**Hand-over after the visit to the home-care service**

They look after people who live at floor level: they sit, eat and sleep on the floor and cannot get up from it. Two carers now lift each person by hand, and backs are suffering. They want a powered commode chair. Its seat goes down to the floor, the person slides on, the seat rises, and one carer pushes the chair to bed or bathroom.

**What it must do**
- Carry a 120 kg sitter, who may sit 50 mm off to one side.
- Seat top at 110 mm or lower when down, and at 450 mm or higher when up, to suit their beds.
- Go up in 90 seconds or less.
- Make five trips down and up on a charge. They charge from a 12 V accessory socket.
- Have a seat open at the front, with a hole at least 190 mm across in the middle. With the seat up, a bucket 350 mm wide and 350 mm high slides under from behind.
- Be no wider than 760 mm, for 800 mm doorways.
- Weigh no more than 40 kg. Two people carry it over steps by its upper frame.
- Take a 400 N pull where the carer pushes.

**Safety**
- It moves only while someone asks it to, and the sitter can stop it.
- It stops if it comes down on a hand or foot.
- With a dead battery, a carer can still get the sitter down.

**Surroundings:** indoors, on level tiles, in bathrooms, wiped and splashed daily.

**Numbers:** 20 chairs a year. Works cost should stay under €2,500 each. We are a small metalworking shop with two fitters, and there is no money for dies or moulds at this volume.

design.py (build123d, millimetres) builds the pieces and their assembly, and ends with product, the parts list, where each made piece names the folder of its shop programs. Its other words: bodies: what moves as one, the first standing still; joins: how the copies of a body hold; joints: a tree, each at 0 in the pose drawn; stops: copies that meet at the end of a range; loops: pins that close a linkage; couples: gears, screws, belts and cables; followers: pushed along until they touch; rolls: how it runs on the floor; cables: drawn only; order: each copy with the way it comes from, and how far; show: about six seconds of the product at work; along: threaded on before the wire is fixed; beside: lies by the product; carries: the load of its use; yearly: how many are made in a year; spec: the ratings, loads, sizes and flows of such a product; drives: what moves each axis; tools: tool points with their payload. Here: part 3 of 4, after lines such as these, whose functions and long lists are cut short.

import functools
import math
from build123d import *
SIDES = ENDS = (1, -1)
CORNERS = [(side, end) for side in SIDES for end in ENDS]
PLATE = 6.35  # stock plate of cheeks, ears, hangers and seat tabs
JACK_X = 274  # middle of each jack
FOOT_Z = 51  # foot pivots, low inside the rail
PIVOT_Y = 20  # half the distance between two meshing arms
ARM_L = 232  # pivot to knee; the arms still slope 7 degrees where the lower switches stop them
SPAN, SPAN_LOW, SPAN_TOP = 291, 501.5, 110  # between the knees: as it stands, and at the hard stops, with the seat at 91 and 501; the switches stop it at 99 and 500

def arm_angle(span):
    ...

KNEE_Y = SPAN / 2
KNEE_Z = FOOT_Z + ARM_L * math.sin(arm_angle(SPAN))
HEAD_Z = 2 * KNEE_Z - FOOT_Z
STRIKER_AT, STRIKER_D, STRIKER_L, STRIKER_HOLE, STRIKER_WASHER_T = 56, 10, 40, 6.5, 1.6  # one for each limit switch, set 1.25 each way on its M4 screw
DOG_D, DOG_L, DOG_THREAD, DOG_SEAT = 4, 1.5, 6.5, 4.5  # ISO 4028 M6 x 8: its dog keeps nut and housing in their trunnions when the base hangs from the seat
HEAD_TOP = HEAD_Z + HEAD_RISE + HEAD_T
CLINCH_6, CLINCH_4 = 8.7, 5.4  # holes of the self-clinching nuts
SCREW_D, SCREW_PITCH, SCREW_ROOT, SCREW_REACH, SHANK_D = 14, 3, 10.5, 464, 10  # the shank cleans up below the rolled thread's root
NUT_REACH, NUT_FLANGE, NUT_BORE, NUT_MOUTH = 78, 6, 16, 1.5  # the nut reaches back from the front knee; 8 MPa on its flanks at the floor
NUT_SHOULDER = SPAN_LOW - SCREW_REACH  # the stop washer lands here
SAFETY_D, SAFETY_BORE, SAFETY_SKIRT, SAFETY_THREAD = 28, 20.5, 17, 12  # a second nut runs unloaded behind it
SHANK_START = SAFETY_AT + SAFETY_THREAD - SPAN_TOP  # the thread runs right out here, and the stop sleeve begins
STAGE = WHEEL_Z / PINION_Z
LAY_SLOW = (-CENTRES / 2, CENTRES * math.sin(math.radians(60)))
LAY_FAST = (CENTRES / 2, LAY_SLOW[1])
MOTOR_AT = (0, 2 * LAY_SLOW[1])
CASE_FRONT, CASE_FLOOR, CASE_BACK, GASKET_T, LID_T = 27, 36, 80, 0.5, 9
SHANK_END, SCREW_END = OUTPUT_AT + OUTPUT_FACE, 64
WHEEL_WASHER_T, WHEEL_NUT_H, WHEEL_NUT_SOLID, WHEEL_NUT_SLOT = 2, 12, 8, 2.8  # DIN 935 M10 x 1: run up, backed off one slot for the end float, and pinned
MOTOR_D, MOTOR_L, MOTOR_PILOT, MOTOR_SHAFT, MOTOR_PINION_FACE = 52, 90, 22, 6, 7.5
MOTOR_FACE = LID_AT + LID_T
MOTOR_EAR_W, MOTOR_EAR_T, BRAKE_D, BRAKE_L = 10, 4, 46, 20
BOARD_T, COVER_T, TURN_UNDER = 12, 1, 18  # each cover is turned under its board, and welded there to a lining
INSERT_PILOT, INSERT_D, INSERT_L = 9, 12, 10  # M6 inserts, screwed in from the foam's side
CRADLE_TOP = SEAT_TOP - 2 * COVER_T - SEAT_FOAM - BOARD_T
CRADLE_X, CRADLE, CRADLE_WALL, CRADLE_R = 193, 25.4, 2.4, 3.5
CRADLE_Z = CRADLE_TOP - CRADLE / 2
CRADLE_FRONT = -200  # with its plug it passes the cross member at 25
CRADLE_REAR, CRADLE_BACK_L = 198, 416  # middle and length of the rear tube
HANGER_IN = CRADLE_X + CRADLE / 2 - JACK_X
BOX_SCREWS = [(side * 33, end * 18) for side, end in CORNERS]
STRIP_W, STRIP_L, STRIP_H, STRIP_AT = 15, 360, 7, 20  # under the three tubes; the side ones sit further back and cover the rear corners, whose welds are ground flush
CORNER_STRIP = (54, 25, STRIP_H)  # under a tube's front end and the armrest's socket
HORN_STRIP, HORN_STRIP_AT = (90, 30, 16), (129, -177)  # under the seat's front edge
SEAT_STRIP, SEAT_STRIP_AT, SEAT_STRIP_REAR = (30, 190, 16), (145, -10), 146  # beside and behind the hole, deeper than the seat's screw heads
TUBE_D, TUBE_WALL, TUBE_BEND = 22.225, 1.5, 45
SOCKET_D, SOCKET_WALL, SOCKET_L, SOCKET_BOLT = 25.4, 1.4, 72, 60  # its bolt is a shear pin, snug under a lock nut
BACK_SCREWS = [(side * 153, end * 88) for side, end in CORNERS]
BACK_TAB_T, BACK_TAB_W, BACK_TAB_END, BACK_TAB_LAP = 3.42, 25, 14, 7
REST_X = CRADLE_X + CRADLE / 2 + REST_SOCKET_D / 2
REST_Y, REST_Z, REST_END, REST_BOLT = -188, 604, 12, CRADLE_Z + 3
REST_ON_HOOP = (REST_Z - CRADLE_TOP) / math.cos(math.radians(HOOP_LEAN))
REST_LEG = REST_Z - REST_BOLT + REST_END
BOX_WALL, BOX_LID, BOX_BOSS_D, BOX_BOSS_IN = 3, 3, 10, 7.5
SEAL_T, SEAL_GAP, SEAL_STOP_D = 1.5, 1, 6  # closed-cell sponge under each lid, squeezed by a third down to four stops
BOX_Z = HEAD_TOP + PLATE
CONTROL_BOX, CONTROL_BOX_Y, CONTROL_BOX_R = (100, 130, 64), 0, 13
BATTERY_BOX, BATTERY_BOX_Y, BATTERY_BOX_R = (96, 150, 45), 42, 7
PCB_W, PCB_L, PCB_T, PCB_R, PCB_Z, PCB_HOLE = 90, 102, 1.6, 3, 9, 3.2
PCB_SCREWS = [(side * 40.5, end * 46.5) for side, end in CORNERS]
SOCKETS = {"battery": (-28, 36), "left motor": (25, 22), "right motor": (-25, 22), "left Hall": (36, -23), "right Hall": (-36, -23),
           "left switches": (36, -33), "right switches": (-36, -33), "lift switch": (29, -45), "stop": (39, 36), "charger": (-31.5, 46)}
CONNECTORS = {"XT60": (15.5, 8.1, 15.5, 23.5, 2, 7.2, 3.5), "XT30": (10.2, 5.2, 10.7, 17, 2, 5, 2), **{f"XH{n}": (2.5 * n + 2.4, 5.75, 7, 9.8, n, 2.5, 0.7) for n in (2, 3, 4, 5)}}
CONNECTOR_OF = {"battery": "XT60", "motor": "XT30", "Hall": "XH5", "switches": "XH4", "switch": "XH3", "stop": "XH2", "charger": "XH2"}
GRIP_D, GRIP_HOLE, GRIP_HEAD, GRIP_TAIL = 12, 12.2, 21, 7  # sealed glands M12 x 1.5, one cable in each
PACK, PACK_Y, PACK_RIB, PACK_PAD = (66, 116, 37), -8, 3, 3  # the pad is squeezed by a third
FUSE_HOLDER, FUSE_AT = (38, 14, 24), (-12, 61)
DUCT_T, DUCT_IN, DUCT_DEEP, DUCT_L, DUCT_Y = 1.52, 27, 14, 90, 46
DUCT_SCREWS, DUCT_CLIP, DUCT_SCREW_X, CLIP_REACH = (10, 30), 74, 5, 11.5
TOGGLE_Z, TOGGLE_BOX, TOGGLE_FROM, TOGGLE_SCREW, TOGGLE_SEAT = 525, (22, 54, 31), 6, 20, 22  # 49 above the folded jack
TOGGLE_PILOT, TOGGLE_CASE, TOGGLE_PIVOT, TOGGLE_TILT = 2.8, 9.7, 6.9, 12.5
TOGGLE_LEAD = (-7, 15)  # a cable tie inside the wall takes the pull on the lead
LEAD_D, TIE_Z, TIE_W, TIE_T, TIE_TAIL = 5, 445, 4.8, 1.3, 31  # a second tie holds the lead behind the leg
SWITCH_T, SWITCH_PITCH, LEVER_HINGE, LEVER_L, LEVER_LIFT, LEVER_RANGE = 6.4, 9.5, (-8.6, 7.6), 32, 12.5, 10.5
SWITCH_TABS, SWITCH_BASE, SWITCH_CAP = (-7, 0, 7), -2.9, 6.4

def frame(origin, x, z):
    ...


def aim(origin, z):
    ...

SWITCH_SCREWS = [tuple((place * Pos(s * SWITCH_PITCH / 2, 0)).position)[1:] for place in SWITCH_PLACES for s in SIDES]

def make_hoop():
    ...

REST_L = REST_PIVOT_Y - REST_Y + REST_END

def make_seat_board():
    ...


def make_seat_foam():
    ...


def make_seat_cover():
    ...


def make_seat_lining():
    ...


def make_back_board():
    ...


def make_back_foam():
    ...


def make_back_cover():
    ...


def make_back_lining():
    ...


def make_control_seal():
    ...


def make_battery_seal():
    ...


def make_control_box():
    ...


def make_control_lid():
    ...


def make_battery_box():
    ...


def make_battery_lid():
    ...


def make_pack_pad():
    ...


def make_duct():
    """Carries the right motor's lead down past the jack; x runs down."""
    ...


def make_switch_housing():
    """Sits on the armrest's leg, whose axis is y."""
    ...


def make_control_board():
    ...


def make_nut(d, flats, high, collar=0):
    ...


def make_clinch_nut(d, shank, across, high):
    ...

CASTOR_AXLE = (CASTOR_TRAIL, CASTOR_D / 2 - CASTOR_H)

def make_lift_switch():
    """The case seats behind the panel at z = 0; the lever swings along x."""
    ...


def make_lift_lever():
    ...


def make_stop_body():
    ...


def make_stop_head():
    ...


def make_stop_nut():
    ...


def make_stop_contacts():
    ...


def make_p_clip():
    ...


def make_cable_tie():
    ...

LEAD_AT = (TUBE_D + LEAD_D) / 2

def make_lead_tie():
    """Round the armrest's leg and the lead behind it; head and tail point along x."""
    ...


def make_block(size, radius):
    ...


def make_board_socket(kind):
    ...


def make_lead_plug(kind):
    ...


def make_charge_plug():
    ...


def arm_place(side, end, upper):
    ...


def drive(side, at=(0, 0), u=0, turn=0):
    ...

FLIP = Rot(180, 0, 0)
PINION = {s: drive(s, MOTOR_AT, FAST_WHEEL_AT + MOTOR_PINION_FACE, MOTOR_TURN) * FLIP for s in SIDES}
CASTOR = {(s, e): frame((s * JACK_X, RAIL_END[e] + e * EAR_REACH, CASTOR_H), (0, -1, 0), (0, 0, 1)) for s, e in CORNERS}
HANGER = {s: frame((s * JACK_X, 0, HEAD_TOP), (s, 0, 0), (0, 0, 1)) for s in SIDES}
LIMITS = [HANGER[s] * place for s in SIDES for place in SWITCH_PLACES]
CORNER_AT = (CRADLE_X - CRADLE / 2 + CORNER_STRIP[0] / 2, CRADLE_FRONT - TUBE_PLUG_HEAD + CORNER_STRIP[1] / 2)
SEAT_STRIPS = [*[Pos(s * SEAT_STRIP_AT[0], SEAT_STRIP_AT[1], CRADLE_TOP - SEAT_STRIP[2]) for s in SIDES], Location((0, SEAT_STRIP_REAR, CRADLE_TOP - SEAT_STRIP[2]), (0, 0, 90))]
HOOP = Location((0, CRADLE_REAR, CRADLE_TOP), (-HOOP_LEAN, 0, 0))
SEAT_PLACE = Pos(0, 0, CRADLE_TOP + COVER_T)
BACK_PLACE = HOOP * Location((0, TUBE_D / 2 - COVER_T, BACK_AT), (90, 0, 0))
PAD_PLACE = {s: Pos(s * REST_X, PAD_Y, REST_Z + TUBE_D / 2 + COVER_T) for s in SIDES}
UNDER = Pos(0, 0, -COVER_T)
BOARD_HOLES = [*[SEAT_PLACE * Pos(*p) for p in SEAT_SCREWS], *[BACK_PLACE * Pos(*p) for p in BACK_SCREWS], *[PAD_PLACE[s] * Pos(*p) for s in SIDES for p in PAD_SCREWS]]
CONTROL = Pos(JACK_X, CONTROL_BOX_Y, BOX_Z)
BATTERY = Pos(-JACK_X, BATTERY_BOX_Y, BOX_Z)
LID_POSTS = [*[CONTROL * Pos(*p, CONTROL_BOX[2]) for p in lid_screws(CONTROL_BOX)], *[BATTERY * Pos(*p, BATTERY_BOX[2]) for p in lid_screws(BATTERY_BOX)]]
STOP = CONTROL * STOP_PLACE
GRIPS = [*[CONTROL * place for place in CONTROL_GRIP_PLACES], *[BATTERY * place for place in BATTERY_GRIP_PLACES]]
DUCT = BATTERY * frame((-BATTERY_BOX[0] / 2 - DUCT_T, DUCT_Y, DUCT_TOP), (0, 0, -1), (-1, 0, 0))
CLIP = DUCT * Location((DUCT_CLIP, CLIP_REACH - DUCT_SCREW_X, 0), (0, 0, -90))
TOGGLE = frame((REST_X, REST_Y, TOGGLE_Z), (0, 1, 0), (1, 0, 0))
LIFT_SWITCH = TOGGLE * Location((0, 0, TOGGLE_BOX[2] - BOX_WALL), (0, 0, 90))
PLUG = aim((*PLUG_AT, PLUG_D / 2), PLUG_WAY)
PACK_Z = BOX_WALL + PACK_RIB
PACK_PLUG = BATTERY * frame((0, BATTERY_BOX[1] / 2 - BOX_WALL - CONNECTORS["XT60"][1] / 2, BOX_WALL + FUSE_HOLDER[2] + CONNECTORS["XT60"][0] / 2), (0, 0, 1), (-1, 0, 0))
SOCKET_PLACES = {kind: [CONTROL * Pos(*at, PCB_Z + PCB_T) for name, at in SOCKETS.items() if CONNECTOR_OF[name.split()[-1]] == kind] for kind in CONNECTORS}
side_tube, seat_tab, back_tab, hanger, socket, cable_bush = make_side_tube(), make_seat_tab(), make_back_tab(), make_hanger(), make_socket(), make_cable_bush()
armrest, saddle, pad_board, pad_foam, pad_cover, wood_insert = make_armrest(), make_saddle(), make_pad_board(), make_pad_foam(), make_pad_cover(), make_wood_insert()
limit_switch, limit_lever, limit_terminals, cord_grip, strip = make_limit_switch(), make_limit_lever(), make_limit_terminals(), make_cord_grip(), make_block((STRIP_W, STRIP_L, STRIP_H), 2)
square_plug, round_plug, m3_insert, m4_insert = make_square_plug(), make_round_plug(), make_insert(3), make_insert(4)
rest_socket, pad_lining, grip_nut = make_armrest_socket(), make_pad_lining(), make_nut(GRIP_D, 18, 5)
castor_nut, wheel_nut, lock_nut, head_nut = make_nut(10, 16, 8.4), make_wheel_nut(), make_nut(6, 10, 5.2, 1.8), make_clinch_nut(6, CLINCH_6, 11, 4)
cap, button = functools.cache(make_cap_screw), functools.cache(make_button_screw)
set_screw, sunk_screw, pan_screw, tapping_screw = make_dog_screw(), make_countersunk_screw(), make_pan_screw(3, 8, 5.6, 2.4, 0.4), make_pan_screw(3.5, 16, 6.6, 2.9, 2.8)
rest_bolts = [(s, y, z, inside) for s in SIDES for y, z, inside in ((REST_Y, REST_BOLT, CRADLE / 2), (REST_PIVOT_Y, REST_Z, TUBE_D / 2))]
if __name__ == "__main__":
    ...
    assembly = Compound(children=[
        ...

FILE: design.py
        *[frame((s * CRADLE_BACK_L / 2, CRADLE_REAR, CRADLE_Z), (0, 1, 0), (s, 0, 0)) * cable_bush for s in SIDES],  # Cable bush
        *[frame((s * CRADLE_X, CRADLE_FRONT, CRADLE_Z), (1, 0, 0), (0, -1, 0)) * square_plug for s in SIDES],  # Square plug
        *[Pos(s * CRADLE_X, STRIP_AT, CRADLE_TOP - CRADLE - STRIP_H) * strip for s in SIDES],  # Contact strip
        Location((0, CRADLE_REAR, CRADLE_TOP - CRADLE - STRIP_H), (0, 0, 90)) * strip,  # Contact strip-3
        *[Pos(s * CORNER_AT[0], CORNER_AT[1], CRADLE_TOP - CRADLE - STRIP_H) * make_block(CORNER_STRIP, 2) for s in SIDES],  # Corner strip
        *[Pos(s * HORN_STRIP_AT[0], HORN_STRIP_AT[1], CRADLE_TOP - HORN_STRIP[2]) * make_block(HORN_STRIP, 3) for s in SIDES],  # Horn strip
        *[place * make_block(SEAT_STRIP, 3) for place in SEAT_STRIPS],  # Seat strip
        HOOP * make_hoop(),  # Hoop-1
        *[BACK_PLACE * UNDER * frame((x, y, -BACK_TAB_T), (x, 0, 0), (0, 0, 1)) * back_tab for x, y in BACK_SCREWS],  # Back tab
        *[HOOP * aim((s * (CRADLE_X + SOCKET_D / 2), 0, SOCKET_BOLT), (s, 0, 0)) * button(6, 35) for s in SIDES],  # Socket bolt
        *[frame((s * REST_X, REST_Y, REST_Z), (0, 1, 0), (0, 0, 1)) * armrest for s in SIDES],  # Armrest
        *[HOOP * frame((s * CRADLE_X, 0, REST_ON_HOOP), (0, 1, 0), (s, 0, 0)) * saddle for s in SIDES],  # Saddle
        *[frame((s * REST_X, REST_Y + REST_L, REST_Z), (1, 0, 0), (0, 1, 0)) * round_plug for s in SIDES],  # Round plug
        *[frame((s * REST_X, REST_Y, REST_Z - REST_LEG), (1, 0, 0), (0, 0, -1)) * round_plug for s in SIDES],  # Round plug
        *[aim((s * (REST_X + TUBE_D / 2), y, z), (s, 0, 0)) * button(6, 60) for s, y, z, _ in rest_bolts],  # Armrest bolt
        *[aim((s * (CRADLE_X - inside), y, z), (-s, 0, 0)) * lock_nut for s, y, z, inside in rest_bolts],  # Lock nut
        *[HOOP * aim((s * (CRADLE_X - SOCKET_D / 2), 0, SOCKET_BOLT), (-s, 0, 0)) * lock_nut for s in SIDES],  # Lock nut
        SEAT_PLACE * make_seat_board(),  # Seat board-1
        SEAT_PLACE * Pos(0, 0, BOARD_T) * make_seat_foam(),  # Seat foam-1
        SEAT_PLACE * make_seat_cover(),  # Seat cover-1
        SEAT_PLACE * UNDER * make_seat_lining(),  # Seat lining-1
        BACK_PLACE * make_back_board(),  # Back board-1
        BACK_PLACE * Pos(0, 0, BOARD_T) * make_back_foam(),  # Back foam-1
        BACK_PLACE * make_back_cover(),  # Back cover-1
        BACK_PLACE * UNDER * make_back_lining(),  # Back lining-1
        *[PAD_PLACE[s] * pad_board for s in SIDES],  # Pad board
        *[PAD_PLACE[s] * Pos(0, 0, BOARD_T) * pad_foam for s in SIDES],  # Pad foam
        *[PAD_PLACE[s] * pad_cover for s in SIDES],  # Pad cover
        *[PAD_PLACE[s] * UNDER * pad_lining for s in SIDES],  # Pad lining
        *[place * Pos(0, 0, BOARD_T) * wood_insert for place in BOARD_HOLES],  # Wood insert
        *[place * UNDER * Pos(0, 0, -PLATE) * FLIP * button(6, 16) for place in BOARD_HOLES[:4]],  # Seat screw
        *[place * UNDER * Pos(0, 0, -BACK_TAB_T) * FLIP * button(6, 12) for place in BOARD_HOLES[4:8]],  # Back screw
        *[place * UNDER * Pos(0, 0, -TUBE_D) * FLIP * button(6, 35) for place in BOARD_HOLES[8:]],  # Pad screw
        *[place * limit_switch for place in LIMITS],  # Limit switch
        *[place * limit_lever for place in LIMITS],  # Limit lever
        *[place * limit_terminals for place in LIMITS],  # Limit terminals
        *[HANGER[s] * aim((HANGER_IN + PLATE + SWITCH_T, y, z), (1, 0, 0)) * cap(2, 10) for s in SIDES for y, z in SWITCH_SCREWS],  # Switch screw
        CONTROL * make_control_box(),  # Control box-1
        CONTROL * Pos(0, 0, CONTROL_BOX[2]) * make_control_lid(),  # Control lid-1
        CONTROL * Pos(0, 0, CONTROL_BOX[2] - SEAL_GAP) * make_control_seal(),  # Control seal-1
        CONTROL * Pos(0, 0, PCB_Z) * make_control_board(),  # Control board-1
        *[place * make_board_socket("XT60") for place in SOCKET_PLACES["XT60"]],  # XT60 socket
        *[place * make_lead_plug("XT60") for place in SOCKET_PLACES["XT60"]],  # XT60 plug
        *[place * make_board_socket("XT30") for place in SOCKET_PLACES["XT30"]],  # XT30 socket
        *[place * make_lead_plug("XT30") for place in SOCKET_PLACES["XT30"]],  # XT30 plug
        *[place * make_board_socket("XH2") for place in SOCKET_PLACES["XH2"]],  # XH2 socket
        *[place * make_lead_plug("XH2") for place in SOCKET_PLACES["XH2"]],  # XH2 plug
        *[place * make_board_socket("XH3") for place in SOCKET_PLACES["XH3"]],  # XH3 socket
        *[place * make_lead_plug("XH3") for place in SOCKET_PLACES["XH3"]],  # XH3 plug
        *[place * make_board_socket("XH4") for place in SOCKET_PLACES["XH4"]],  # XH4 socket
        *[place * make_lead_plug("XH4") for place in SOCKET_PLACES["XH4"]],  # XH4 plug
        *[place * make_board_socket("XH5") for place in SOCKET_PLACES["XH5"]],  # XH5 socket
        *[place * make_lead_plug("XH5") for place in SOCKET_PLACES["XH5"]],  # XH5 plug
        BATTERY * make_battery_box(),  # Battery box-1
        BATTERY * Pos(0, 0, BATTERY_BOX[2]) * make_battery_lid(),  # Battery lid-1
        BATTERY * Pos(0, 0, BATTERY_BOX[2] - SEAL_GAP) * make_battery_seal(),  # Battery seal-1
        BATTERY * Pos(0, PACK_Y, PACK_Z) * make_block(PACK, 9),  # Battery-1
        BATTERY * Pos(0, PACK_Y - 26, BATTERY_BOX[2] - PACK_PAD) * make_pack_pad(),  # Pack pad-1
        BATTERY * Pos(*FUSE_AT, BOX_WALL) * make_block(FUSE_HOLDER, 2),  # Fuse holder-1
        PACK_PLUG * make_board_socket("XT60"),  # Pack socket-1
        PACK_PLUG * make_lead_plug("XT60"),  # Pack plug-1
        *[HANGER[s] * Pos(*p, PLATE + BOX_WALL) * button(5, 10) for s in SIDES for p in BOX_SCREWS],  # Box screw
        *[place * m3_insert for place in LID_POSTS],  # M3 insert
        *[CONTROL * Pos(*p, PCB_Z) * m3_insert for p in PCB_SCREWS],  # M3 insert
        *[place * Pos(0, 0, BOX_LID) * pan_screw for place in LID_POSTS],  # Pan screw
        *[CONTROL * Pos(*p, PCB_Z + PCB_T) * pan_screw for p in PCB_SCREWS],  # Pan screw
        *[place * cord_grip for place in GRIPS],  # Cord grip
        *[place * Pos(0, 0, -BOX_WALL) * FLIP * grip_nut for place in GRIPS],  # Cord grip nut
        STOP * make_stop_body(),  # Emergency stop body-1
        STOP * make_stop_head(),  # Emergency stop head-1
        STOP * Pos(0, 0, 2 - BOX_WALL) * make_stop_nut(),  # Emergency stop nut-1
        STOP * make_stop_contacts(),  # Emergency stop contacts-1
        DUCT * make_duct(),  # Duct-1
        *[DUCT * Pos(x, -DUCT_SCREW_X, -DUCT_T) * m4_insert for x in DUCT_SCREWS],  # M4 insert
        *[DUCT * Pos(x, -DUCT_SCREW_X, z) * button(4, 8) for x, z in ((DUCT_SCREWS[0], 0), (DUCT_SCREWS[1], 0), (DUCT_CLIP, 2.6))],  # Duct screw
        DUCT * Pos(DUCT_CLIP, -DUCT_SCREW_X, -DUCT_T) * FLIP * make_clinch_nut(4, CLINCH_4, 7.9, 2),  # Duct nut-1
        CLIP * make_p_clip(),  # Lead clip-1
        TOGGLE * make_switch_housing(),  # Switch housing-1
        LIFT_SWITCH * make_lift_switch(),  # Lift switch-1
        LIFT_SWITCH * Pos(0, 0, TOGGLE_PIVOT) * make_lift_lever(),  # Lift lever-1
        LIFT_SWITCH * Pos(0, 0, BOX_WALL) * make_nut(6, 8, 2),  # Switch nut-1
        *[TOGGLE * Pos(0, e * TOGGLE_SCREW, TOGGLE_SEAT) * tapping_screw for e in ENDS],  # Tapping screw
        TOGGLE * frame((TOGGLE_BOX[0] / 2 - BOX_WALL, *TOGGLE_LEAD), (0, 1, 0), (-1, 0, 0)) * make_cable_tie(),  # Cable tie-1
        Pos(REST_X, REST_Y, TIE_Z) * make_lead_tie(),  # Lead tie-1
        PLUG * make_charge_plug(),  # Charging plug-1
    ])

# ---------------------------------------------------------------- product

YEARLY = 20
BASE_PAINT, JACK_PAINT, BLACK_PLASTIC, LEATHERCLOTH = "#2f2725 paint", "#141213 paint", "#161516 plastic", "#151417 plastic"
MILD, STRONG, ALLOY, HARD, BRONZE = "mild steel S235", "structural steel S355", "alloy steel 42CrMo4", "wear steel 450 HB", "phosphor bronze"
SIDE_NAME, END_NAME = {1: "left", -1: "right"}, {1: "rear", -1: "front"}

MADE = {
    (MILD, BASE_PAINT): ["Foot cheek", "Castor ear"],
    (STRONG, BASE_PAINT): ["Rail", "Cross member"],
    (STRONG, JACK_PAINT): ["Lower arm", "Upper arm", "Jack head"],
    (MILD, JACK_PAINT): ["Rear tube", "Side tube", "Seat tab", "Hanger", "Socket", "Duct"],
    (STRONG, "chrome"): ["Hoop", "Armrest"],
    (MILD, "chrome"): ["Back tab"],
    ("stainless steel 304", "stainless steel"): ["Armrest socket"],
    ("aluminium 6061-T6", "aluminium"): ["Square plug"],
    ("aluminium 6061-T6", "black anodised aluminium"): ["Round plug"],
    (HARD, "blackened steel"): ["Rear sector", "Front sector"],
    (ALLOY, "blackened steel"): ["Foot pin", "Head pin", "Trunnion"],
    (ALLOY, "steel"): ["Output wheel", "Lay wheel", "Slow shaft", "Fast shaft", "Motor pinion"],
    ("steel C45", "blackened steel"): ["Thrust housing", "Stop sleeve", "Stop washer"],
    (BRONZE, "bronze"): ["Lift nut", "Safety nut", "Knee bush", "Knee liner"],
    ("aluminium 6061-T6", "#3a414f paint"): ["Gear case", "Gear lid"],
    ("card", "grey"): ["Gasket"],
    ("plywood", "plywood"): ["Seat board", "Back board", "Pad board"],
    ("foam", "grey"): ["Seat foam", "Back foam", "Pad foam", "Pack pad"],
    ("foam", "black"): ["Control seal", "Battery seal"],
    ("fabric", LEATHERCLOTH): ["Seat cover", "Back cover", "Pad cover", "Seat lining", "Back lining", "Pad lining"],  # waterproof, coated with polyurethane
    ("PA12", BLACK_PLASTIC): ["Control box", "Control lid", "Battery box", "Battery lid", "Switch housing", "Saddle", "Cable bush"],
    ("FR4", "green"): ["Control board"],
}
STANDARD = {
    "Castor nut": "ISO4032 M10", "Sector rivet": "RIVET 5x11.36", "Wheel washer": "ISO7089 M10", "Lock nut": "ISO7040 M6", "Head nut": "CLINCH M6", "Duct nut": "CLINCH M4",
    "Pinion screw": "ISO4026 M3x4", "Striker screw": "ISO7380 M4x12", "Tip screw": "ISO4762 M6x16", "Housing screw": "ISO7380 M4x12", "Gear lid screw": "ISO4762 M4x18",
    "Motor screw": "ISO4762 M4x12", "Hanger screw": "ISO10642 M6x16", "Socket bolt": "ISO7380 M6x35", "Armrest bolt": "ISO7380 M6x60", "Seat screw": "ISO7380 M6x16",
    "Back screw": "ISO7380 M6x12", "Pad screw": "ISO7380 M6x35", "Switch screw": "ISO4762 M2x10", "Box screw": "ISO7380 M5x10", "Duct screw": "ISO7380 M4x8",
    "Pan screw": "ISO7045 M3x8", "Tapping screw": "TAPPING 3.5x16", "M3 insert": "INSERT M3x6", "M4 insert": "INSERT M4x6", "Lid dowel": "ISO2338 4x12",
    "Bearing inner ring": "BEARING 698", "Bearing outer ring": "BEARING 698", "Safety screw": "ISO7380 M6x6",
}


def unit(name, material, finish, grams, *threads, **more):
    return {"bought": name, "material": material, "finish": finish, "grams": grams, **({"threads": list(threads)} if threads else {}), **more}


def thread(male, d, pitch, start, end):
    return {"male": male, "d": d, "pitch": pitch, "from": [0, 0, start], "to": [0, 0, end]}


def castor(end):
    """All four lock: whichever way the chair was pushed, one pair's pedals stand clear of the ears."""
    name = "swivel castor 50 x 18 polyurethane, stem M10 x 15, total-lock brake, 75 kg"
    return {f"{end} castor head": unit(name, "zinc steel", "zinc steel", 37, thread(True, 10, 1.5, 0, 15)),
            f"{end} castor fork": unit(name, "zinc steel", "zinc steel", 72),
            f"{end} castor wheel": unit(name, "polyurethane", "grey", 32)}


LINED = "mild steel strip with sintered bronze and PTFE lining"
THRUST = "thrust ball bearing 51100, 10 x 24 x 9"
MOTOR = "brushed DC motor 52 mm, 24 V 175 W 9 A, 6000 rpm, with flange, Hall encoder and spring brake 0.1 N m, splash-proof to IPX4"
LIMIT = "sealed microswitch IP67 with 32 mm lever, case 20 x 10, 2 A, potted leads"
HOLD_TO_RUN = "sealed miniature toggle switch IP67, M6 bush, sprung to its middle, (on)-off-(on), SPDT, 3 A"
EMERGENCY = "emergency stop button 16 mm, 30 mm head, twist release, 1 NC, IP65"
GLAND = "nylon cable gland M12 x 1.5 with seal and locknut, IP68, for 3.5 to 7 mm"
CONNECTOR_STOCK = [("XT60", "Amass XT60 30 A", "yellow plastic", 3.4), ("XT30", "Amass XT30 15 A", "yellow plastic", 1), *[(f"XH{n}", f"JST XH {n}-pin 3 A", "white plastic", n / 10) for n in (2, 3, 4, 5)]]
BOUGHT = {
    **castor("Rear"),
    **castor("Front"),
    "Pivot bush": unit("flanged composite bush 10 x 12 x 7, flange 18", LINED, "tin-plated steel", 2.87),
    "Sector bush": unit("flanged composite bush 10 x 12 x 12, flange 18", LINED, "tin-plated steel", 4.17),
    "Guide bush": unit("wrapped composite bush 10 x 12 x 15", LINED, "tin-plated steel", 3.89),
    "Pin circlip": unit("shaft circlip DIN 471 10 x 1, groove 9.6 x 1.1", "spring steel", "blackened spring steel", 0.43, flexible=True),
    "Knee circlip": unit("shaft circlip DIN 471 25 x 1.2, groove 23.9 x 1.3", "spring steel", "blackened spring steel", 1.84, flexible=True),
    "Set screw": unit("socket set screw with short dog point ISO 4028 M6 x 8, 45H", "steel", "blackened steel", 1.1, thread(True, 6, 1, 0, -DOG_THREAD)),
    "Key": unit("parallel key DIN6885 A 3 x 3 x 14, steel C45", "steel C45", "bright steel", 0.9),

    "Wheel nut": unit("slotted nut DIN 935 M10 x 1, class 8", "zinc steel", "zinc steel", 12, thread(False, 10, 1, 0, WHEEL_NUT_H)),
    "Nut pin": unit("slotted spring pin ISO 8752 2.5 x 16, heavy duty, 4.38 kN", "spring steel", "oiled spring steel", 0.368, flexible=True),
    "Striker washer": unit("heavy washer DIN 7349 M4, 4.3 x 12 x 1.6", "zinc steel", "zinc steel", 1.2),
    "Striker": unit("round spacer 10 x 40, tapped M4 through", "aluminium", "aluminium", 7.2, thread(False, 4, 0.7, 0, STRIKER_L)),
    "Lead screw": unit("rolled trapezoidal lead screw Tr14 x 3, 528 long, ends machined", "steel C45", "blackened steel", 475,
                       thread(True, SCREW_D, SCREW_PITCH, -SCREW_REACH, SHANK_START), thread(True, 10, 1, SHANK_END, SCREW_END), thread(False, 6, 1, -SCREW_REACH, 18 - SCREW_REACH)),
    "Thrust bearing housing washer": unit(THRUST, "bearing steel 100Cr6", "ground steel", 7.4),
    "Thrust bearing balls": unit(THRUST, "bearing steel 100Cr6 balls in a pressed steel cage", "bright steel", 5),
    "Thrust bearing shaft washer": unit(THRUST, "bearing steel 100Cr6", "ground steel", 7.6),
    "Motor stator": unit(MOTOR, "steel", "black paint", 530),
    "Motor brake": unit(MOTOR, "steel", "black paint", 170),
    "Motor rotor": unit(MOTOR, "steel", "steel", 300),
    "Wood insert": unit("screw-in insert for wood M6 x 10, outer thread 12, flush", "zinc alloy", "zinc", 1.4, thread(False, 6, 1, -INSERT_L, -4), thread(True, INSERT_D, -3.5, 0, -INSERT_L)),
    "Contact strip": unit("pressure-sensitive safety edge 15 x 7 x 360, four-wire, 24 V 10 mA, self-adhesive", "rubber EPDM", "black rubber", 37),
    "Corner strip": unit("pressure-sensitive safety edge 25 x 7 x 54, four-wire, 24 V 10 mA, self-adhesive", "rubber EPDM", "black rubber", 10),
    "Horn strip": unit("pressure-sensitive safety edge 30 x 16 x 90, ended with 8k2, 24 V 10 mA, self-adhesive", "rubber EPDM", "black rubber", 28),
    "Seat strip": unit("pressure-sensitive safety edge 30 x 16 x 190, four-wire, 24 V 10 mA, self-adhesive", "rubber EPDM", "black rubber", 59),
    "Limit switch": unit(LIMIT, "pbt", "black plastic", 1.3),
    "Limit terminals": unit(LIMIT, "pbt", "black plastic", 1.2),
    "Limit lever": unit(LIMIT, "stainless steel 301", "stainless steel", 0.3),
    "Battery": unit("LiFePO4 battery pack 25.6 V 2.1 Ah 40 A, 8 cells, with balancing protection board and thermistor", "lithium cells", "blue plastic", 520),
    "Fuse holder": unit("mini blade fuse holder, two ways, with 30 A and 2 A 32 V fuses", "pa6", "black plastic", 18),
    "Pack socket": unit("Amass XT60 30 A connector, male, for a lead", "pa6", "yellow plastic", 3.4),
    "Pack plug": unit("Amass XT60 30 A connector, for a lead", "pa6", "yellow plastic", 3.4),
    "Cord grip": unit(GLAND, "pa6", "black plastic", 3.9, thread(True, GRIP_D, 1.5, 0, -GRIP_TAIL)),
    "Cord grip nut": unit(GLAND, "pa6", "black plastic", 1, thread(False, GRIP_D, 1.5, 0, 5)),
    "Lead tie": unit("nylon cable tie 4.8 x 120", "pa6", "black plastic", 0.9),
    "Cable tie": unit("nylon cable tie 2.5 x 100, cut short", "pa6", "black plastic", 0.1),
    "Lead clip": unit("nylon P-clip 7 mm, 10 wide, M4, black", "pa6", "black plastic", 0.7, flexible=True),
    "Emergency stop body": unit(EMERGENCY, "pa6", "black plastic", 5, thread(True, 16, 1, -9.5, -0.5)),
    "Emergency stop head": unit(EMERGENCY, "pa6", "red plastic", 6),
    "Emergency stop nut": unit(EMERGENCY, "pa6", "grey plastic", 1.5, thread(False, 16, 1, -5.9, -2)),
    "Emergency stop contacts": unit(EMERGENCY, "pa6", "grey plastic", 5),
    "Lift switch": unit(HOLD_TO_RUN, "thermoset plastic", "black plastic", 3, thread(True, 6, 0.75, 0.5, 9)),
    "Lift lever": unit(HOLD_TO_RUN, "brass", "chrome", 0.9),
    "Switch nut": unit("panel nut M6 x 0.75, 8 across flats, 2 thick", "brass", "nickel plated", 0.5, thread(False, 6, 0.75, 0, 2)),
    **{f"{kind} {half}": unit(f"{name} {use}", "pa6", finish, grams) for kind, name, finish, grams in CONNECTOR_STOCK for half, use in (("socket", "connector, upright, for a board"), ("plug", "connector, for a lead"))},
    "Charging plug": unit("charger in a 12 V accessory plug, fused 5 A: step-up, CC/CV 29.2 V 1 A, for 8 LiFePO4 cells", "abs", "black plastic", 48),
}
PIECES = {name: {"folder": name.lower().replace(" ", "_"), "material": material, "finish": finish} for (material, finish), names in MADE.items() for name in names}
PIECES["Lift nut"]["threads"] = [thread(False, SCREW_D, SCREW_PITCH, NUT_SHOULDER, NUT_REACH)]
PIECES["Safety nut"]["threads"] = [thread(False, SCREW_D, SCREW_PITCH, 0, SAFETY_THREAD)]
PIECES |= {name: {"bought": size} for name, size in STANDARD.items()} | BOUGHT


def copies(name, count, group=0):
    """The group-th run of count copies."""
    return [f"{name}-{group * count + n + 1}" for n in range(count)]


def each(group, *names):
    return [f"{name}-{group + 1}" for name in names]


def point(place, *at):
    return list((place * Pos(*at)).position) if at else list(place.position)


def way(place, *along):
    return list((place * Pos(*along)).position - place.position)


X, Y, Z = [1, 0, 0], [0, 1, 0], [0, 0, 1]
bodies, joins, joints, loops, couples, stops, followers, drives, order = {"base": []}, [], [], [], [], [], [], [], []


def join(kind, host, *others):
    joins.extend([other, host, kind] for other in others)


def hinge(name, on, moves, at, axis, **more):
    joints.append({"name": name, "type": "hinge", "on": on, "moves": moves, "at": at, "axis": axis, **more})


def put(names, direction=None, travel=40, sign=1, **more):
    step = {"put": [names] if isinstance(names, str) else names, **more}
    return step | ({"from": [sign * v for v in direction], "travel": travel} if direction else {})


def group(name, *steps):
    return {"group": name, "steps": list(steps)}


# Set screws, castor nuts and all screws on the jacks and gear cases are set with medium threadlocker
# Lead screws, nuts, sectors, knees, gears and thrust bearings run in lithium EP2 grease with MoS2
# The base: MIG fillet welds, coated as one
join("weld", "Cross member-1", *copies("Rail", 2))
order += [put("Rail-1"), put("Cross member-1", Z, 60), put("Rail-2", X, 20, -1), put(copies("Foot cheek", 4), Z, 50)]
for n, (s, e) in enumerate(CORNERS):
    join("weld", f"Rail-{n // 2 + 1}", *each(n, "Foot cheek", "Castor ear"))
    order.append(put(each(n, "Castor ear"), Y, 20, e))
for n, (s, e) in enumerate(CORNERS):
    name, (head, fork, wheel) = f"{SIDE_NAME[s]} {END_NAME[e]}", each(n // 2, *[f"{END_NAME[e].title()} castor {part}" for part in ("head", "fork", "wheel")])
    bodies |= {f"{name} fork": [fork], f"{name} wheel": [wheel]}
    hinge(f"{name} swivel", "base", f"{name} fork", point(CASTOR[s, e]), Z)
    hinge(f"{name} wheel", f"{name} fork", f"{name} wheel", point(CASTOR[s, e], CASTOR_AXLE[0], 0, CASTOR_AXLE[1]), X)
    order += [put([head, fork, wheel], Z, 25, -1), put(each(n, "Castor nut"), Z, 20)]

bodies["seat"] = []
for i, s in enumerate(SIDES):
    side, x = SIDE_NAME[s], s * JACK_X
    inward, outward = [-s, 0, 0], [s, 0, 0]

    # The linkage: four arms, two trunnions and the head
    steps = {"foot": [], "knee": [], "head": []}
    for n, e in zip((2 * i, 2 * i + 1), ENDS):
        name = f"{side} {END_NAME[e]}"
        lower, upper, trunnion_copy = each(n, "Lower arm", "Upper arm", "Trunnion")
        foot_bushes, head_bushes = each(n, "Pivot bush", "Sector bush"), each(n + 4, "Pivot bush", "Sector bush")
        knee_bushes, liners, knee_clips = copies("Knee bush", 2, n), copies("Knee liner", 2, n), copies("Knee circlip", 2, n)
        foot_sector, head_sector = ([f"{END_NAME[e].title()} sector-{i + 2 * level + 1}", *copies("Sector rivet", 2, n + 4 * level)] for level in (0, 1))
        bodies[f"{name} lower arm"] = [lower, *foot_sector, *foot_bushes, *knee_bushes]
        bodies[f"{name} upper arm"] = [upper, *head_sector, *head_bushes, *liners, *each(n, "Striker", "Striker washer", "Striker screw")]
        bodies[f"{side} drive" if e > 0 else f"{side} nut"] = [trunnion_copy, *knee_clips, *each(n, "Set screw")]
        bodies["seat"] += [*each(n, "Head pin"), *each(n + 4, "Pin circlip")]
        join("press", lower, *foot_bushes, *knee_bushes)
        join("press", upper, *head_bushes, *liners)
        hinge(f"{name} foot", "base", f"{name} lower arm", [x, e * PIVOT_Y, FOOT_Z], X)
        opening = way(arm_place(s, e, True), 0, 0, 30)
        fit_striker = [put(each(n, "Striker washer"), path=[[s * 3, 0, 0], opening]), put(each(n, "Striker screw"), path=[[s * 14, 0, 0], opening]), put(each(n, "Striker"), inward, 15)]
        order += [group(f"{name} {level} arm", put(arm_copy), put(plate, way(arm_place(s, e, level == "upper"), 0, 0, 1), 35), put(bushes[1], toward, 15), put(rivets, toward, 20), put(bushes[0], toward, 12, -1), *more)
                  for level, arm_copy, (plate, *rivets), bushes, toward, more in (("lower", lower, foot_sector, foot_bushes, inward, []), ("upper", upper, head_sector, head_bushes, outward, fit_striker))]
        steps["foot"] += [put(f"@{name} lower arm", path=[[0, e * 9, 0], [0, 0, 60]]), put(each(n, "Foot pin"), outward, 80), put(each(n, "Pin circlip"), inward, 10)]
        steps["knee"] += [put(f"@{name} upper arm", path=[[0, e * 9, 0], [0, 0, 60]]), put(trunnion_copy, outward, 60),
                          *[put(copy, toward, 20) for pair in (liners, knee_bushes, knee_clips) for copy, toward in zip(pair, (outward, inward))]]
        steps["head"] += [put(each(n, "Head pin"), outward, 60), put(each(n + 4, "Pin circlip"), inward, 10)]
    head, head_nuts = f"Jack head-{i + 1}", copies("Head nut", 4, i)
    bodies["seat"] += [head, *head_nuts]
    join("press", head, *head_nuts)
    order += [*steps["foot"], *steps["knee"], group(f"{side} head", put(head), put(head_nuts, Z, 50, -1)), put(f"@{side} head", Z, 50), *steps["head"]]

    rear_knee, front_knee, rear_head, front_head = [x, KNEE_Y, KNEE_Z], [x, -KNEE_Y, KNEE_Z], [x, PIVOT_Y, HEAD_Z], [x, -PIVOT_Y, HEAD_Z]
    hinge(f"{side} rear trunnion", f"{side} rear lower arm", f"{side} drive", rear_knee, X)
    joints.append({"name": f"{side} jack", "type": "slide", "on": f"{side} drive", "moves": f"{side} nut", "at": front_knee, "axis": Y, "range": [SPAN - SPAN_LOW, SPAN - SPAN_TOP]})
    if s > 0:
        hinge(f"{side} rear knee", f"{side} drive", f"{side} rear upper arm", rear_knee, X)
        hinge(f"{side} rear head", f"{side} rear upper arm", "seat", rear_head, [-1, 0, 0])
    else:
        hinge(f"{side} rear head", "seat", f"{side} rear upper arm", rear_head, X)
        loops.append({"between": [f"{side} drive", f"{side} rear upper arm"], "at": rear_knee, "axis": X})
    hinge(f"{side} front head", "seat", f"{side} front upper arm", front_head, X)
    loops += [{"between": [f"{side} front {level} arm", f"{side} nut"], "at": front_knee, "axis": X} for level in ("lower", "upper")]
    couples += [{"follows": f"{side} front {level}", "drive": f"{side} rear {level}", "ratio": -1, "between": each(pair, "Front sector", "Rear sector")} for level, pair in (("foot", i), ("head", i + 2))]

    # The drive: motor, three spur stages, lead screw and nut
    screw, nut, sleeve, tip_washer, housing_copy, case, lid = each(i, "Lead screw", "Lift nut", "Stop sleeve", "Stop washer", "Thrust housing", "Gear case", "Gear lid")
    output, slow, fast, pinion, stator_copy, rotor_copy = each(i, "Output wheel", "Slow shaft", "Fast shaft", "Motor pinion", "Motor stator", "Motor rotor")
    thrust = each(i, "Thrust bearing housing washer", "Thrust bearing balls", "Thrust bearing shaft washer")
    (slow_wheel, fast_wheel), guides, dowels = copies("Lay wheel", 2, i), copies("Guide bush", 2, i), copies("Lid dowel", 2, i)
    inners, outers = copies("Bearing inner ring", 4, i), copies("Bearing outer ring", 4, i)
    follower, brake_copy = each(i, "Safety nut", "Motor brake")
    bodies[f"{side} nut"] += [nut, follower, *copies("Safety screw", 2, i)]
    bodies[f"{side} drive"] += [housing_copy, case, lid, stator_copy, brake_copy, thrust[0], *guides, *dowels, *outers, *each(i, "Gasket"), *copies("Housing screw", 4, i), *copies("Gear lid screw", 4, i), *copies("Motor screw", 2, i)]
    bodies |= {f"{side} screw": [screw, sleeve, tip_washer, output, thrust[2], *each(i, "Tip screw", "Key", "Wheel washer", "Wheel nut", "Nut pin")],
               f"{side} slow shaft": [slow, slow_wheel, *inners[:2]], f"{side} fast shaft": [fast, fast_wheel, *inners[2:]], f"{side} rotor": [rotor_copy, pinion, *each(i, "Pinion screw")], f"{side} ball cage": [thrust[1]]}
    join("press", housing_copy, *guides)
    join("press", case, *dowels, *outers[::2])
    join("press", lid, *outers[1::2])
    join("press", slow, slow_wheel)
    join("press", fast, fast_wheel)
    join("press", screw, *each(i, "Nut pin"))
    for name, at in (("screw", (0, 0)), ("ball cage", (0, 0)), ("slow shaft", LAY_SLOW), ("fast shaft", LAY_FAST), ("rotor", MOTOR_AT)):
        hinge(f"{side} {name}", f"{side} drive", f"{side} {name}", point(drive(s, at, CASE_FLOOR)), Y)
    couples += [*[{"follows": f"{side} screw", "drive": f"{side} jack", "ratio": -360 / SCREW_PITCH, "between": [screw, rider]} for rider in (nut, follower)],
                {"follows": f"{side} slow shaft", "drive": f"{side} screw", "ratio": -STAGE, "between": [slow, output]},
                {"follows": f"{side} fast shaft", "drive": f"{side} slow shaft", "ratio": -STAGE, "between": [fast, slow_wheel]},
                {"follows": f"{side} rotor", "drive": f"{side} fast shaft", "ratio": -STAGE, "between": [pinion, fast_wheel]}]
    stops += [{"joint": f"{side} jack", "at": SPAN - SPAN_LOW, "between": [nut, tip_washer]}, {"joint": f"{side} jack", "at": SPAN - SPAN_TOP, "between": [follower, sleeve]}]
    # 0.28 N m at 9 A x 47.3 x 0.9 is 11.9 N m at the screw; the greased thread passes 36% of it. The drivers allow 14 A.
    # 120 kg asks 6.1 kN as the seat leaves the floor, with the links' give and the pivots' friction; 7.1 kN from the nearer jack if he sits 50 to one side.
    # Without power, a 5 mm key turned clockwise in each tip screw slips the brake and lowers the seat.
    drives.append({"joint": f"{side} jack", "by": [stator_copy, rotor_copy], "rated": 8900, "peak": 13800, "speed": 6.3, "brake": True})
    order += [group(f"{side} slow cluster", put(slow), put(slow_wheel, Y, 30)), group(f"{side} fast cluster", put(fast), put(fast_wheel, Y, 30)),
              group(f"{side} motor", put([stator_copy, rotor_copy, brake_copy]), put(pinion, Y, 20, -1), put(each(i, "Pinion screw"), way(PINION[s], 1, 0, 0), 10)),
              group(f"{side} lid", put(lid), put([inners[1], outers[1]], Y, 12, -1), put([inners[3], outers[3]], Y, 12, -1)),
              group(f"{side} screw", put(screw), put(sleeve, Y, 130)),
              group(f"{side} drive", put(housing_copy), put(guides[0], Y, 20, -1), put(guides[1], Y, 30), put(case, Y, 20), put(copies("Housing screw", 4, i), Y, 50, -1),
                    put([inners[0], outers[0]], Y, 55), put([inners[2], outers[2]], Y, 55), put(dowels, Y, 15), put(f"@{side} screw", Y, 100, -1), put(thrust, Y, 60),
                    put(each(i, "Key"), path=[[-5, 0, 0], [0, 50, 0]]), put(output, Y, 50), put(each(i, "Wheel washer"), Y, 35), put(each(i, "Wheel nut"), Y, 35), put(each(i, "Nut pin"), path=[[0, 0, 18], [0, 30, 0]]),
                    put(f"@{side} slow cluster", Y, 55), put(f"@{side} fast cluster", Y, 55), put(each(i, "Gasket"), Y, 15), put(f"@{side} lid", Y, 25), put(copies("Gear lid screw", 4, i), Y, 30),
                    put(f"@{side} motor", Y, 30), put(copies("Motor screw", 2, i), Y, 120)),
              put(nut, Y, 100, -1), put(each(2 * i + 1, "Set screw"), outward, 25), put(follower, Y, 25), put(each(2 * i, "Safety screw"), Z, 12), put(each(2 * i + 1, "Safety screw"), Z, 12, -1),
              put(f"@{side} drive", Y, SCREW_REACH + 40), put(each(2 * i, "Set screw"), outward, 25), put(tip_washer, Y, 10, -1), put(each(i, "Tip screw"), Y, 25, -1)]

# The cradle and the hoop: MIG and TIG fillet welds, each coated as one
join("weld", "Rear tube-1", *copies("Side tube", 2), *copies("Socket", 2))
join("weld", "Hoop-1", *copies("Back tab", 4))
join("glue", "Rear tube-1", "Contact strip-3")
for i in range(2):
    join("weld", f"Side tube-{i + 1}", *copies("Seat tab", 2, i), *each(i, "Hanger", "Armrest socket"))
    join("glue", f"Side tube-{i + 1}", *each(i, "Contact strip", "Corner strip"))
    join("glue", "Rear tube-1", *each(i, "Cable bush"))
LIMIT_PARTS = ("Limit switch", "Limit lever", "Limit terminals")
POST, BACKWARD = way(HOOP, 0, 0, 1), way(HOOP, 0, 1, 0)
for name, number, inserts, up in (("Seat", 1, copies("Wood insert", 4), Z), ("Back", 1, copies("Wood insert", 4, 1), way(BACK_PLACE, 0, 0, 1)), ("Pad", 1, copies("Wood insert", 2, 4), Z), ("Pad", 2, copies("Wood insert", 2, 5), Z)):
    wood, filling, cloth, backing = each(number - 1, f"{name} board", f"{name} foam", f"{name} cover", f"{name} lining")
    join("glue", wood, filling, cloth, backing)
    order.append(group(f"{name.lower()} {number}", put(wood), put(inserts, up, 20), put(filling, up, 20), put(cloth, up, 60), put(backing, up, 15, -1)))
join("glue", "Seat cover-1", *copies("Horn strip", 2))
join("glue", "Seat lining-1", *copies("Seat strip", 3))
order += [group("cradle", put("Rear tube-1"), put(copies("Side tube", 2), Y, 20, -1), put(copies("Seat tab", 4), Z, 30), put("Hanger-1", X, 20), put("Hanger-2", X, 20, -1), put(copies("Socket", 2), Z, 20),
                put("Armrest socket-1", X, 20), put("Armrest socket-2", X, 20, -1),
                *[step for i, s in enumerate(SIDES) for step in (put(each(i, "Cable bush"), X, 15, s), put(each(2 * i, *LIMIT_PARTS), X, 110, s),
                                                                  put(each(2 * i + 1, *LIMIT_PARTS), X, 110, s), put(copies("Switch screw", 4, i), X, 110, s))],
                put(copies("Square plug", 2), Y, 30, -1), put([*copies("Contact strip", 3), *copies("Corner strip", 2)], Z, 15, -1)),
          put("@cradle", Z, 120), put(copies("Hanger screw", 8), Z, 25),
          group("hoop", put("Hoop-1"), put(copies("Back tab", 4), BACKWARD, 15)), put("@hoop", POST, 90), put("@back 1", BACKWARD, 40, -1), put(copies("Back screw", 4), BACKWARD, 20)]
for i, s in enumerate(SIDES):
    order += [put(each(i, "Socket bolt"), X, 45, s), put(each(4 + i, "Lock nut"), X, 15, -s), put(each(i, "Saddle"), X, 15, s),
              group(f"{SIDE_NAME[s]} armrest", put(each(i, "Armrest")), put(each(i, "Round plug"), Y, 45), put(each(i + 2, "Round plug"), Z, 45, -1), put(f"@pad {i + 1}", Z, 15), put(copies("Pad screw", 2, i), Z, 40, -1)),
              put(f"@{SIDE_NAME[s]} armrest", Z, 70), put(copies("Armrest bolt", 2, i), X, 70, s), put(copies("Lock nut", 2, i), X, 15, -s)]
order += [put("@seat 1", path=[[0, 0, 5], [0, -420, 0]]), put(copies("Seat screw", 4), Z, 25, -1), put([*copies("Horn strip", 2), *copies("Seat strip", 3)], Z, 30, -1)]

join("press", "Control box-1", *copies("M3 insert", 4), *copies("M3 insert", 4, 2))
join("press", "Battery box-1", *copies("M3 insert", 4, 1), *copies("M4 insert", 2))
join("glue", "Control box-1", "Control seal-1")
join("glue", "Battery box-1", "Fuse holder-1", "Pack socket-1", "Battery seal-1")
join("press", "Pack socket-1", "Pack plug-1")
join("tie", "Armrest-1", "Lead tie-1")
join("glue", "Battery lid-1", "Pack pad-1")
join("press", "Duct-1", "Duct nut-1")
sockets, plugs = ([copy for kind, places in SOCKET_PLACES.items() for copy in copies(f"{kind} {half}", len(places))] for half in ("socket", "plug"))
join("solder", "Control board-1", *sockets)
joins += [[*pair, "press"] for pair in zip(plugs, sockets)]
order += [group("control box", put("Control box-1"), put([*copies("M3 insert", 4), *copies("M3 insert", 4, 2)], Z, 70), put(copies("Cord grip", 6), Y, 15), put(copies("Cord grip nut", 6), path=[[0, -8, 0], [0, 0, 60]])),
          group("duct", put("Duct-1"), put("Duct nut-1", X, 10), put("Lead clip-1", X, 25, -1), put("Duct screw-3", X, 25, -1)),
          group("battery box", put("Battery box-1"), put(copies("M3 insert", 4, 1), Z, 15), put(copies("M4 insert", 2), X, 15, -1), put("Cord grip-8", Z, 15, -1), put("Cord grip nut-8", Z, 50),
                put("Cord grip-7", Y, 15), put("Cord grip nut-7", path=[[0, -8, 0], [0, 0, 35]]), put("@duct", X, 15, -1), put(copies("Duct screw", 2), X, 25, -1), put("Fuse holder-1", Z, 50), put("Pack socket-1", Z, 25)),
          put("@control box", X, 110), put("@battery box", X, 110, -1), put(copies("Box screw", 8), Z, 75),
          group("board", put("Control board-1"), put(sockets, Z, 10)), put("@board", Z, 65), put(copies("Pan screw", 4, 2), Z, 70), put(plugs, Z, 60),
          put(["Emergency stop body-1", "Emergency stop head-1"], X, 20), put("Emergency stop nut-1", path=[[-12, 0, 0], [0, 0, 40]]), put("Emergency stop contacts-1", path=[[-5, 0, 0], [0, 0, 40]]),
          put("Battery-1", Z, 45), put("Pack plug-1", path=[[-11, 0, 0], [0, 0, 25]]), put(["Control seal-1", "Battery seal-1"], Z, 10),
          group("battery lid", put("Battery lid-1"), put("Pack pad-1", Z, 10, -1)), put(["Control lid-1"], Z, 15), put("@battery lid", Z, 15), put(copies("Pan screw", 8), Z, 15),
          group("lift switch", put("Switch housing-1"), put(["Lift switch-1", "Lift lever-1"], X, 50, -1), put("Switch nut-1", X, 20), put("Cable tie-1", in_place="tied")),
          put("@lift switch", X, 20), put(copies("Tapping screw", 2), X, 35), put("Lead tie-1", in_place="tied"), put("Charging plug-1", Z, 30)]
for n, place in enumerate(LIMITS):
    name = f"{SIDE_NAME[SIDES[n // 2]]} {('lower', 'upper')[n % 2]} limit"
    bodies[name] = each(n, "Limit lever")
    hinge(name, "seat", name, point(place, *LEVER_HINGE, SWITCH_T / 2), way(place, 0, 0, -1), range=[0, LEVER_RANGE])
    followers.append({"joint": name, "between": [f"Limit lever-{n + 1}", f"Striker-{(1, 2, 4, 3)[n]}"], "toward": -1})
bodies |= {"lift lever": ["Lift lever-1"], "stop button": ["Emergency stop head-1"]}
hinge("lift switch", "seat", "lift lever", point(LIFT_SWITCH, 0, 0, TOGGLE_PIVOT), [0, -1, 0], range=[-TOGGLE_TILT, TOGGLE_TILT], holds_by="hand")
joints.append({"name": "emergency stop", "type": "slide", "on": "seat", "moves": "stop button", "at": point(STOP), "axis": way(STOP, 0, 0, -1), "range": [0, 4], "holds_by": "hand"})  # it latches in, and a twist frees it

ON_SEAT = {1: ["Rear tube", "Hoop", "Seat board", "Seat foam", "Seat cover", "Seat lining", "Back board", "Back foam", "Back cover", "Back lining", "Control box", "Control lid", "Control seal", "Control board",
               "Battery box", "Battery lid", "Battery seal", "Battery", "Pack pad", "Pack socket", "Pack plug", "Fuse holder", "Emergency stop body", "Emergency stop nut", "Emergency stop contacts",
               "Duct", "Duct nut", "Lead clip", "Switch housing", "Lift switch", "Switch nut", "Cable tie", "Lead tie"],
           2: ["Side tube", "Hanger", "Socket", "Armrest socket", "Cable bush", "Square plug", "Corner strip", "Horn strip", "Socket bolt", "Armrest", "Saddle", "Pad board", "Pad foam", "Pad cover", "Pad lining",
               "M4 insert", "Tapping screw"],
           3: ["Duct screw", "Contact strip", "Seat strip"], 4: ["Seat tab", "Back tab", "Round plug", "Armrest bolt", "Seat screw", "Back screw", "Pad screw", "Limit switch", "Limit terminals"], 6: ["Lock nut"],
           8: ["Hanger screw", "Switch screw", "Box screw", "Cord grip", "Cord grip nut"], 12: ["Wood insert", "M3 insert", "Pan screw"]}
bodies["seat"] += [copy for count, names in ON_SEAT.items() for name in names for copy in copies(name, count)] + sockets + plugs


KNEE_DROP = KNEE_Z - FOOT_Z - ARM_L * math.sin(arm_angle(SPAN_LOW))


def carrier(spot):
    """What a point of a lead moves with. Slack that hangs below the seat is not clipped: it follows the nearest knee, or stays where it lies"""
    if spot.Z > 2 * KNEE_DROP:
        return "seat"
    return f"{'left' if spot.X > 0 else 'right'} {'drive' if spot.Y > 0 else 'nut'}" if spot.Z > KNEE_DROP else "base"


def lead(d, *corners, finish="black rubber"):
    """A cable along a polygon, each corner rounded as widely as its neighbours allow."""
    at = [Vector(corner) for corner in corners]
    legs = [b - a for a, b in zip(at, at[1:])]
    turns = [0, *[math.tan(math.radians(a.get_angle(b)) / 2) for a, b in zip(legs, legs[1:])], 0]
    radii = [leg.length / (a + b + 1e-9) for leg, a, b in zip(legs, turns, turns[1:])]
    through = []
    for n in range(len(corners)):
        before, after = max(n - 1, 0), min(n, len(legs) - 1)
        for leg, sign in ((legs[before], -1), (legs[after], 1)):
            spot = at[n] + leg.normalized() * (sign * turns[n] * min(radii[before], radii[after]))
            if not through or math.dist(through[-1][1], tuple(spot)) > 0.5:
                through.append([carrier(spot), list(spot), list(leg.normalized())])
    return {"d": d, "finish": finish, "through": through}


def through_grip(number, across=0):
    """Inner and outer mouth of a cord grip."""
    return [tuple(point(GRIPS[number - 1], across, 0, z)) for z in (-GRIP_TAIL, GRIP_HEAD)]


def beyond(number, z, across=0):
    return tuple(point(GRIPS[number - 1], across, 0, z))


def within(box, *corners):
    return [tuple(point(box, *corner)) for corner in corners]


def plugged(name, above, across=0):
    """Straight down into a plug on the board."""
    x, y = SOCKETS[name]
    return [tuple(point(CONTROL, x + across, y, PCB_Z + PCB_T + z)) for z in (above, CONNECTORS[CONNECTOR_OF[name.split()[-1]]][3])]


def crossing(y, z, reach):
    """Straight through the rear tube, from left to right, to a corner beyond each end."""
    straight = CRADLE_BACK_L / 2 - (10.5 if z == 0 else 0)
    return [(x, CRADLE_REAR + y, CRADLE_Z + z) for x in (reach, straight, -straight, -reach)]


def to_motor(s):
    end = point(drive(s, (MOTOR_AT[0] - s * 14, MOTOR_AT[1]), MOTOR_FACE + MOTOR_L + BRAKE_L))
    return [(s * 330, 300, 190), (s * 325, end[1] + 60, 190), (end[0], end[1] + 60, end[2]), end]


def limit_tab(number, tab, out=0):
    """At a limit switch's terminal, or so far before it."""
    return tuple(point(LIMITS[number], SWITCH_TABS[tab], SWITCH_BASE - SWITCH_CAP - out, SWITCH_T / 2))


def switch_wires(s):
    """From the upper limit switch to the lower, clear of the strikers' swing, and on from edge to edge."""
    lower, x, high = 1 - s, s * WIRE_X, HEAD_TOP - 5.5
    corner_x, (horn_x, horn_y), horn_z = CRADLE_X - CRADLE / 2, HORN_STRIP_AT, CRADLE_TOP - HORN_STRIP[2] / 2
    yield lead(2, limit_tab(lower + 1, 0), limit_tab(lower + 1, 0, 9), (x, s * 6, high), limit_tab(lower, 0, 5.5), limit_tab(lower, 0))
    yield lead(2, limit_tab(lower + 1, 2), limit_tab(lower + 1, 2, 9), (x, s * 6, STRIP_Z), (s * (CRADLE_X + STRIP_W / 2), s * 6, STRIP_Z))
    yield lead(2, *[(s * CRADLE_X, y, STRIP_Z) for y in (STRIP_AT - STRIP_L / 2, CORNER_AT[1] + CORNER_STRIP[1] / 2)])
    yield lead(2, *[(s * across, 0, z) for across, z in ((CRADLE_X - STRIP_W / 2, STRIP_Z), (corner_x - 9, STRIP_Z), (corner_x - 9, horn_z), (SEAT_STRIP_AT[0] + SEAT_STRIP[0] / 2, horn_z))])
    yield lead(2, (s * corner_x, CORNER_AT[1], STRIP_Z), (s * (corner_x - 3), CORNER_AT[1], STRIP_Z), (s * (corner_x - 3), horn_y, horn_z), (s * (horn_x + HORN_STRIP[0] / 2), horn_y, horn_z))


def cores(grip, socket, d, pitch, *corners):
    """The two power cores of a cable, from where its sheath ends to its plug."""
    for s, finish in ((1, "red plastic"), (-1, "black plastic")):
        yield lead(d, beyond(grip, -GRIP_TAIL, s * d / 2), *within(CONTROL, *[(x + s * d / 2, y, z) for x, y, z in corners]), *plugged(socket, 39.4, s * pitch / 2), finish=finish)


def signals(grip, socket, above, *corners):
    """The thin cores of a cable, likewise."""
    return lead(2, beyond(grip, -GRIP_TAIL), beyond(grip, -GRIP_TAIL - 6), *within(CONTROL, *corners), *plugged(socket, above))


STOP_TABS = [(s, 4.4, s * 6.65) for s in SIDES]
PACK_END = PACK_Y + PACK[1] / 2
FUSE_END = FUSE_AT[0] + FUSE_HOLDER[0] / 2
POLES = [(-CONNECTORS["XT60"][5] / 2, "red plastic"), (CONNECTORS["XT60"][5] / 2, "black plastic")]
CLIP_AT = point(CLIP, 0, 0, 4.7)
STRIP_Z = CRADLE_TOP - CRADLE - STRIP_H / 2
WIRE_X = CRADLE_X + CRADLE / 2 + PLATE + SWITCH_T / 2  # along the hanger's leg
CHARGE_SPLIT = (-236, 96, 400)  # the charging lead's sheath ends here

# Rails
#   25.6 V, 30 A: LiFePO4 pack -> XT60 and 30 A fuse in the battery box -> battery cable, 2 x 2.5 + 0.5 mm2, through the rear tube -> XT60 on the control board. Both motors: 18 A rated, 28 A peak.
#   Motor rail, 30 A: from the main relay on the board, then a 15 A blade fuse for each side.
#   Control rail, 2 A fuse -> emergency stop -> lift switch -> the relay's coil, both brakes, the edges' comparator and a 5 V, 500 mA regulator for controller, gate drivers and Hall sensors.
#     Nothing draws current until the lift switch is held. A capacitor keeps the controller up while it counts the run-down and stores both heights. A buzzer warns of a low pack.
#   Charging, 29.2 V 1 A: charger in the 12 V plug -> 2 x 0.75 mm2 -> 2 A fuse in the battery box -> third core of the battery cable -> XH 2 -> blocking diode -> pack.
#     The diode leaves lead and plug dead when unplugged. An input ahead of it keeps the chair from moving on charge.
# Loads and inputs
#   Each motor, 9 A, 14 A peak: its own bridge of four MOSFETs, with a 2 milliohm shunt for the current -> XT30 -> motor lead, 2 x 1.5 + 5 x 0.25 mm2.
#   Each brake, 0.17 A, beside the relay's coil, and each Hall sensor: five cores of the motor lead -> XH 5. The two counts keep the seat level, and slow it near the floor.
#   Two limit switches, normally closed, and the safety edges of each side: switch lead, 4 x 0.25 mm2 -> XH 4 -> three inputs.
#   The edges of a side form one chain, the two rear ones in the left, that ends in the horn strip's 8k2. Pressed or broken, it leaves the comparator's window of 2 to 4 V,
#     which drops relay and brakes on the way down, whatever the controller does. The way up stays free.
#   Lift switch, hold to run: 3 x 0.5 mm2 -> XH 3. Let go, it drops relay and brakes.
#   Emergency stop, normally closed: two wires -> XH 2. It cuts the control rail, and so both drives; latched in, it is the main switch.
cables = [
    lead(7, *through_grip(1), beyond(1, 48), (227, 122, CRADLE_Z), *crossing(-4.3, 0, 227), (-227, 193.7, BOX_Z + 28), beyond(7, 42), *through_grip(7)[::-1]),  # battery
    lead(7, *through_grip(2), beyond(2, 48), (230, 130, CRADLE_Z + 48), (228, 202.3, CRADLE_Z + 48), *crossing(4.3, 0, 227), (-227, 202.3, BOX_Z + 4), (CLIP_AT[0] - 2, 140, BOX_Z + 22),
         (CLIP_AT[0] - 2, CLIP_AT[1], BOX_Z + 22), (*CLIP_AT[:2], CLIP_AT[2] + 12), (*CLIP_AT[:2], CLIP_AT[2] - 12), (*CLIP_AT[:2], CLIP_AT[2] - 80), *to_motor(-1)),  # right motor
    lead(7, *through_grip(3), beyond(3, 48), (328, 130, HEAD_TOP - 5), (330, 145, 330), *to_motor(1)),  # left motor
    lead(3.5, *through_grip(4), beyond(4, 34), (230, 101, CRADLE_Z - 6.3), *crossing(0, -6.3, 230),
         (-217, 120, CRADLE_Z - 3), (-WIRE_X, 80, CRADLE_Z - 9), (-WIRE_X, -14, CRADLE_Z - 9), limit_tab(3, 1, 16), limit_tab(3, 1)),  # right switches
    lead(3.5, *through_grip(5), beyond(5, 34), (WIRE_X, 104, HEAD_TOP - 5.5), limit_tab(0, 2, 5.5), limit_tab(0, 2)),  # left switches
    *switch_wires(1), *switch_wires(-1),
    lead(2, (CRADLE_X - STRIP_W / 2, CRADLE_REAR, STRIP_Z), (STRIP_L / 2, CRADLE_REAR, STRIP_Z)),  # rear contact strip
    lead(2, *[(0, y, z) for y, z in ((CRADLE_REAR - STRIP_W / 2, STRIP_Z), (174, STRIP_Z), (174, CRADLE_TOP - SEAT_STRIP[2] / 2), (SEAT_STRIP_REAR + SEAT_STRIP[0] / 2, CRADLE_TOP - SEAT_STRIP[2] / 2))]),  # rear seat strip
    lead(LEAD_D, *through_grip(6), beyond(6, 37), (342, 102, 450), (340, 94, 263), (322, 75, 150), (320, -130, 70), (320, -215, 165), (320, -110, 324),
         *[(REST_X, REST_Y + LEAD_AT, TIE_Z + z) for z in (-18, 0, 15)], *within(TOGGLE, (40, -25, TOGGLE_LEAD[1]), *[(x, *TOGGLE_LEAD) for x in (28, 11, 4)])),  # lift switch
    lead(LEAD_D, *through_grip(8), beyond(8, 36), CHARGE_SPLIT),  # charging lead
    lead(3, CHARGE_SPLIT, (-237, -250, 172), (-213, -40, 10), point(PLUG, 0, 0, -20), point(PLUG)),  # its plus
    lead(3, CHARGE_SPLIT, (-233, -115, 187), (-205, -40, 10), point(PLUG, 0, 0, -20), point(PLUG)),  # its minus
    *cores(1, "battery", 3, 7.2), *cores(2, "right motor", 2.4, 5, (0, 40, 50)), *cores(3, "left motor", 2.4, 5),
    signals(1, "charger", 30),
    signals(2, "right Hall", 35, (-4, 0, 55)),
    signals(3, "left Hall", 35, (3, 30, 56), (3, -23, 56)),
    signals(4, "right switches", 22, (-41, 48, 32), (-42, -10, 32)),
    signals(5, "left switches", 27, (0, 50, 38), (0, -33, 38)),
    signals(6, "lift switch", 23, (20, 50, 34), (5, 20, 34), (5, -45, 34)),
    *[lead(1.5, *within(STOP, (x, y, -34), (x, y, -41)), *within(CONTROL, (12, 30, 40 + s)), *plugged("stop", 28, s * 1.25)) for s, x, y in STOP_TABS],
    *[lead(3, *within(PACK_PLUG, (x, 0, CONNECTORS["XT60"][3]), (x, 0, 31)), *within(BATTERY, (-28, PACK_END, 34 + x)), finish=finish) for x, finish in POLES],  # the pack's own leads
    lead(3, *within(PACK_PLUG, *[(POLES[0][0], 0, z) for z in (0, -6)]), *within(BATTERY, (14, 61, 30), (14, 63, 22), (FUSE_END, 63, 22)), finish="red plastic"),  # plus, to its fuse
    lead(3, beyond(7, -GRIP_TAIL, -1.5), *within(BATTERY, (20.5, 57, 30), (16, 57, 22), (FUSE_END, 57, 22)), finish="red plastic"),  # and on to the battery cable
    lead(3, beyond(7, -GRIP_TAIL, 1.5), *within(BATTERY, (23.5, 58, 30), (12, 58, 38)), *within(PACK_PLUG, *[(POLES[1][0], 0, z) for z in (-6, 0)]), finish="black plastic"),  # minus
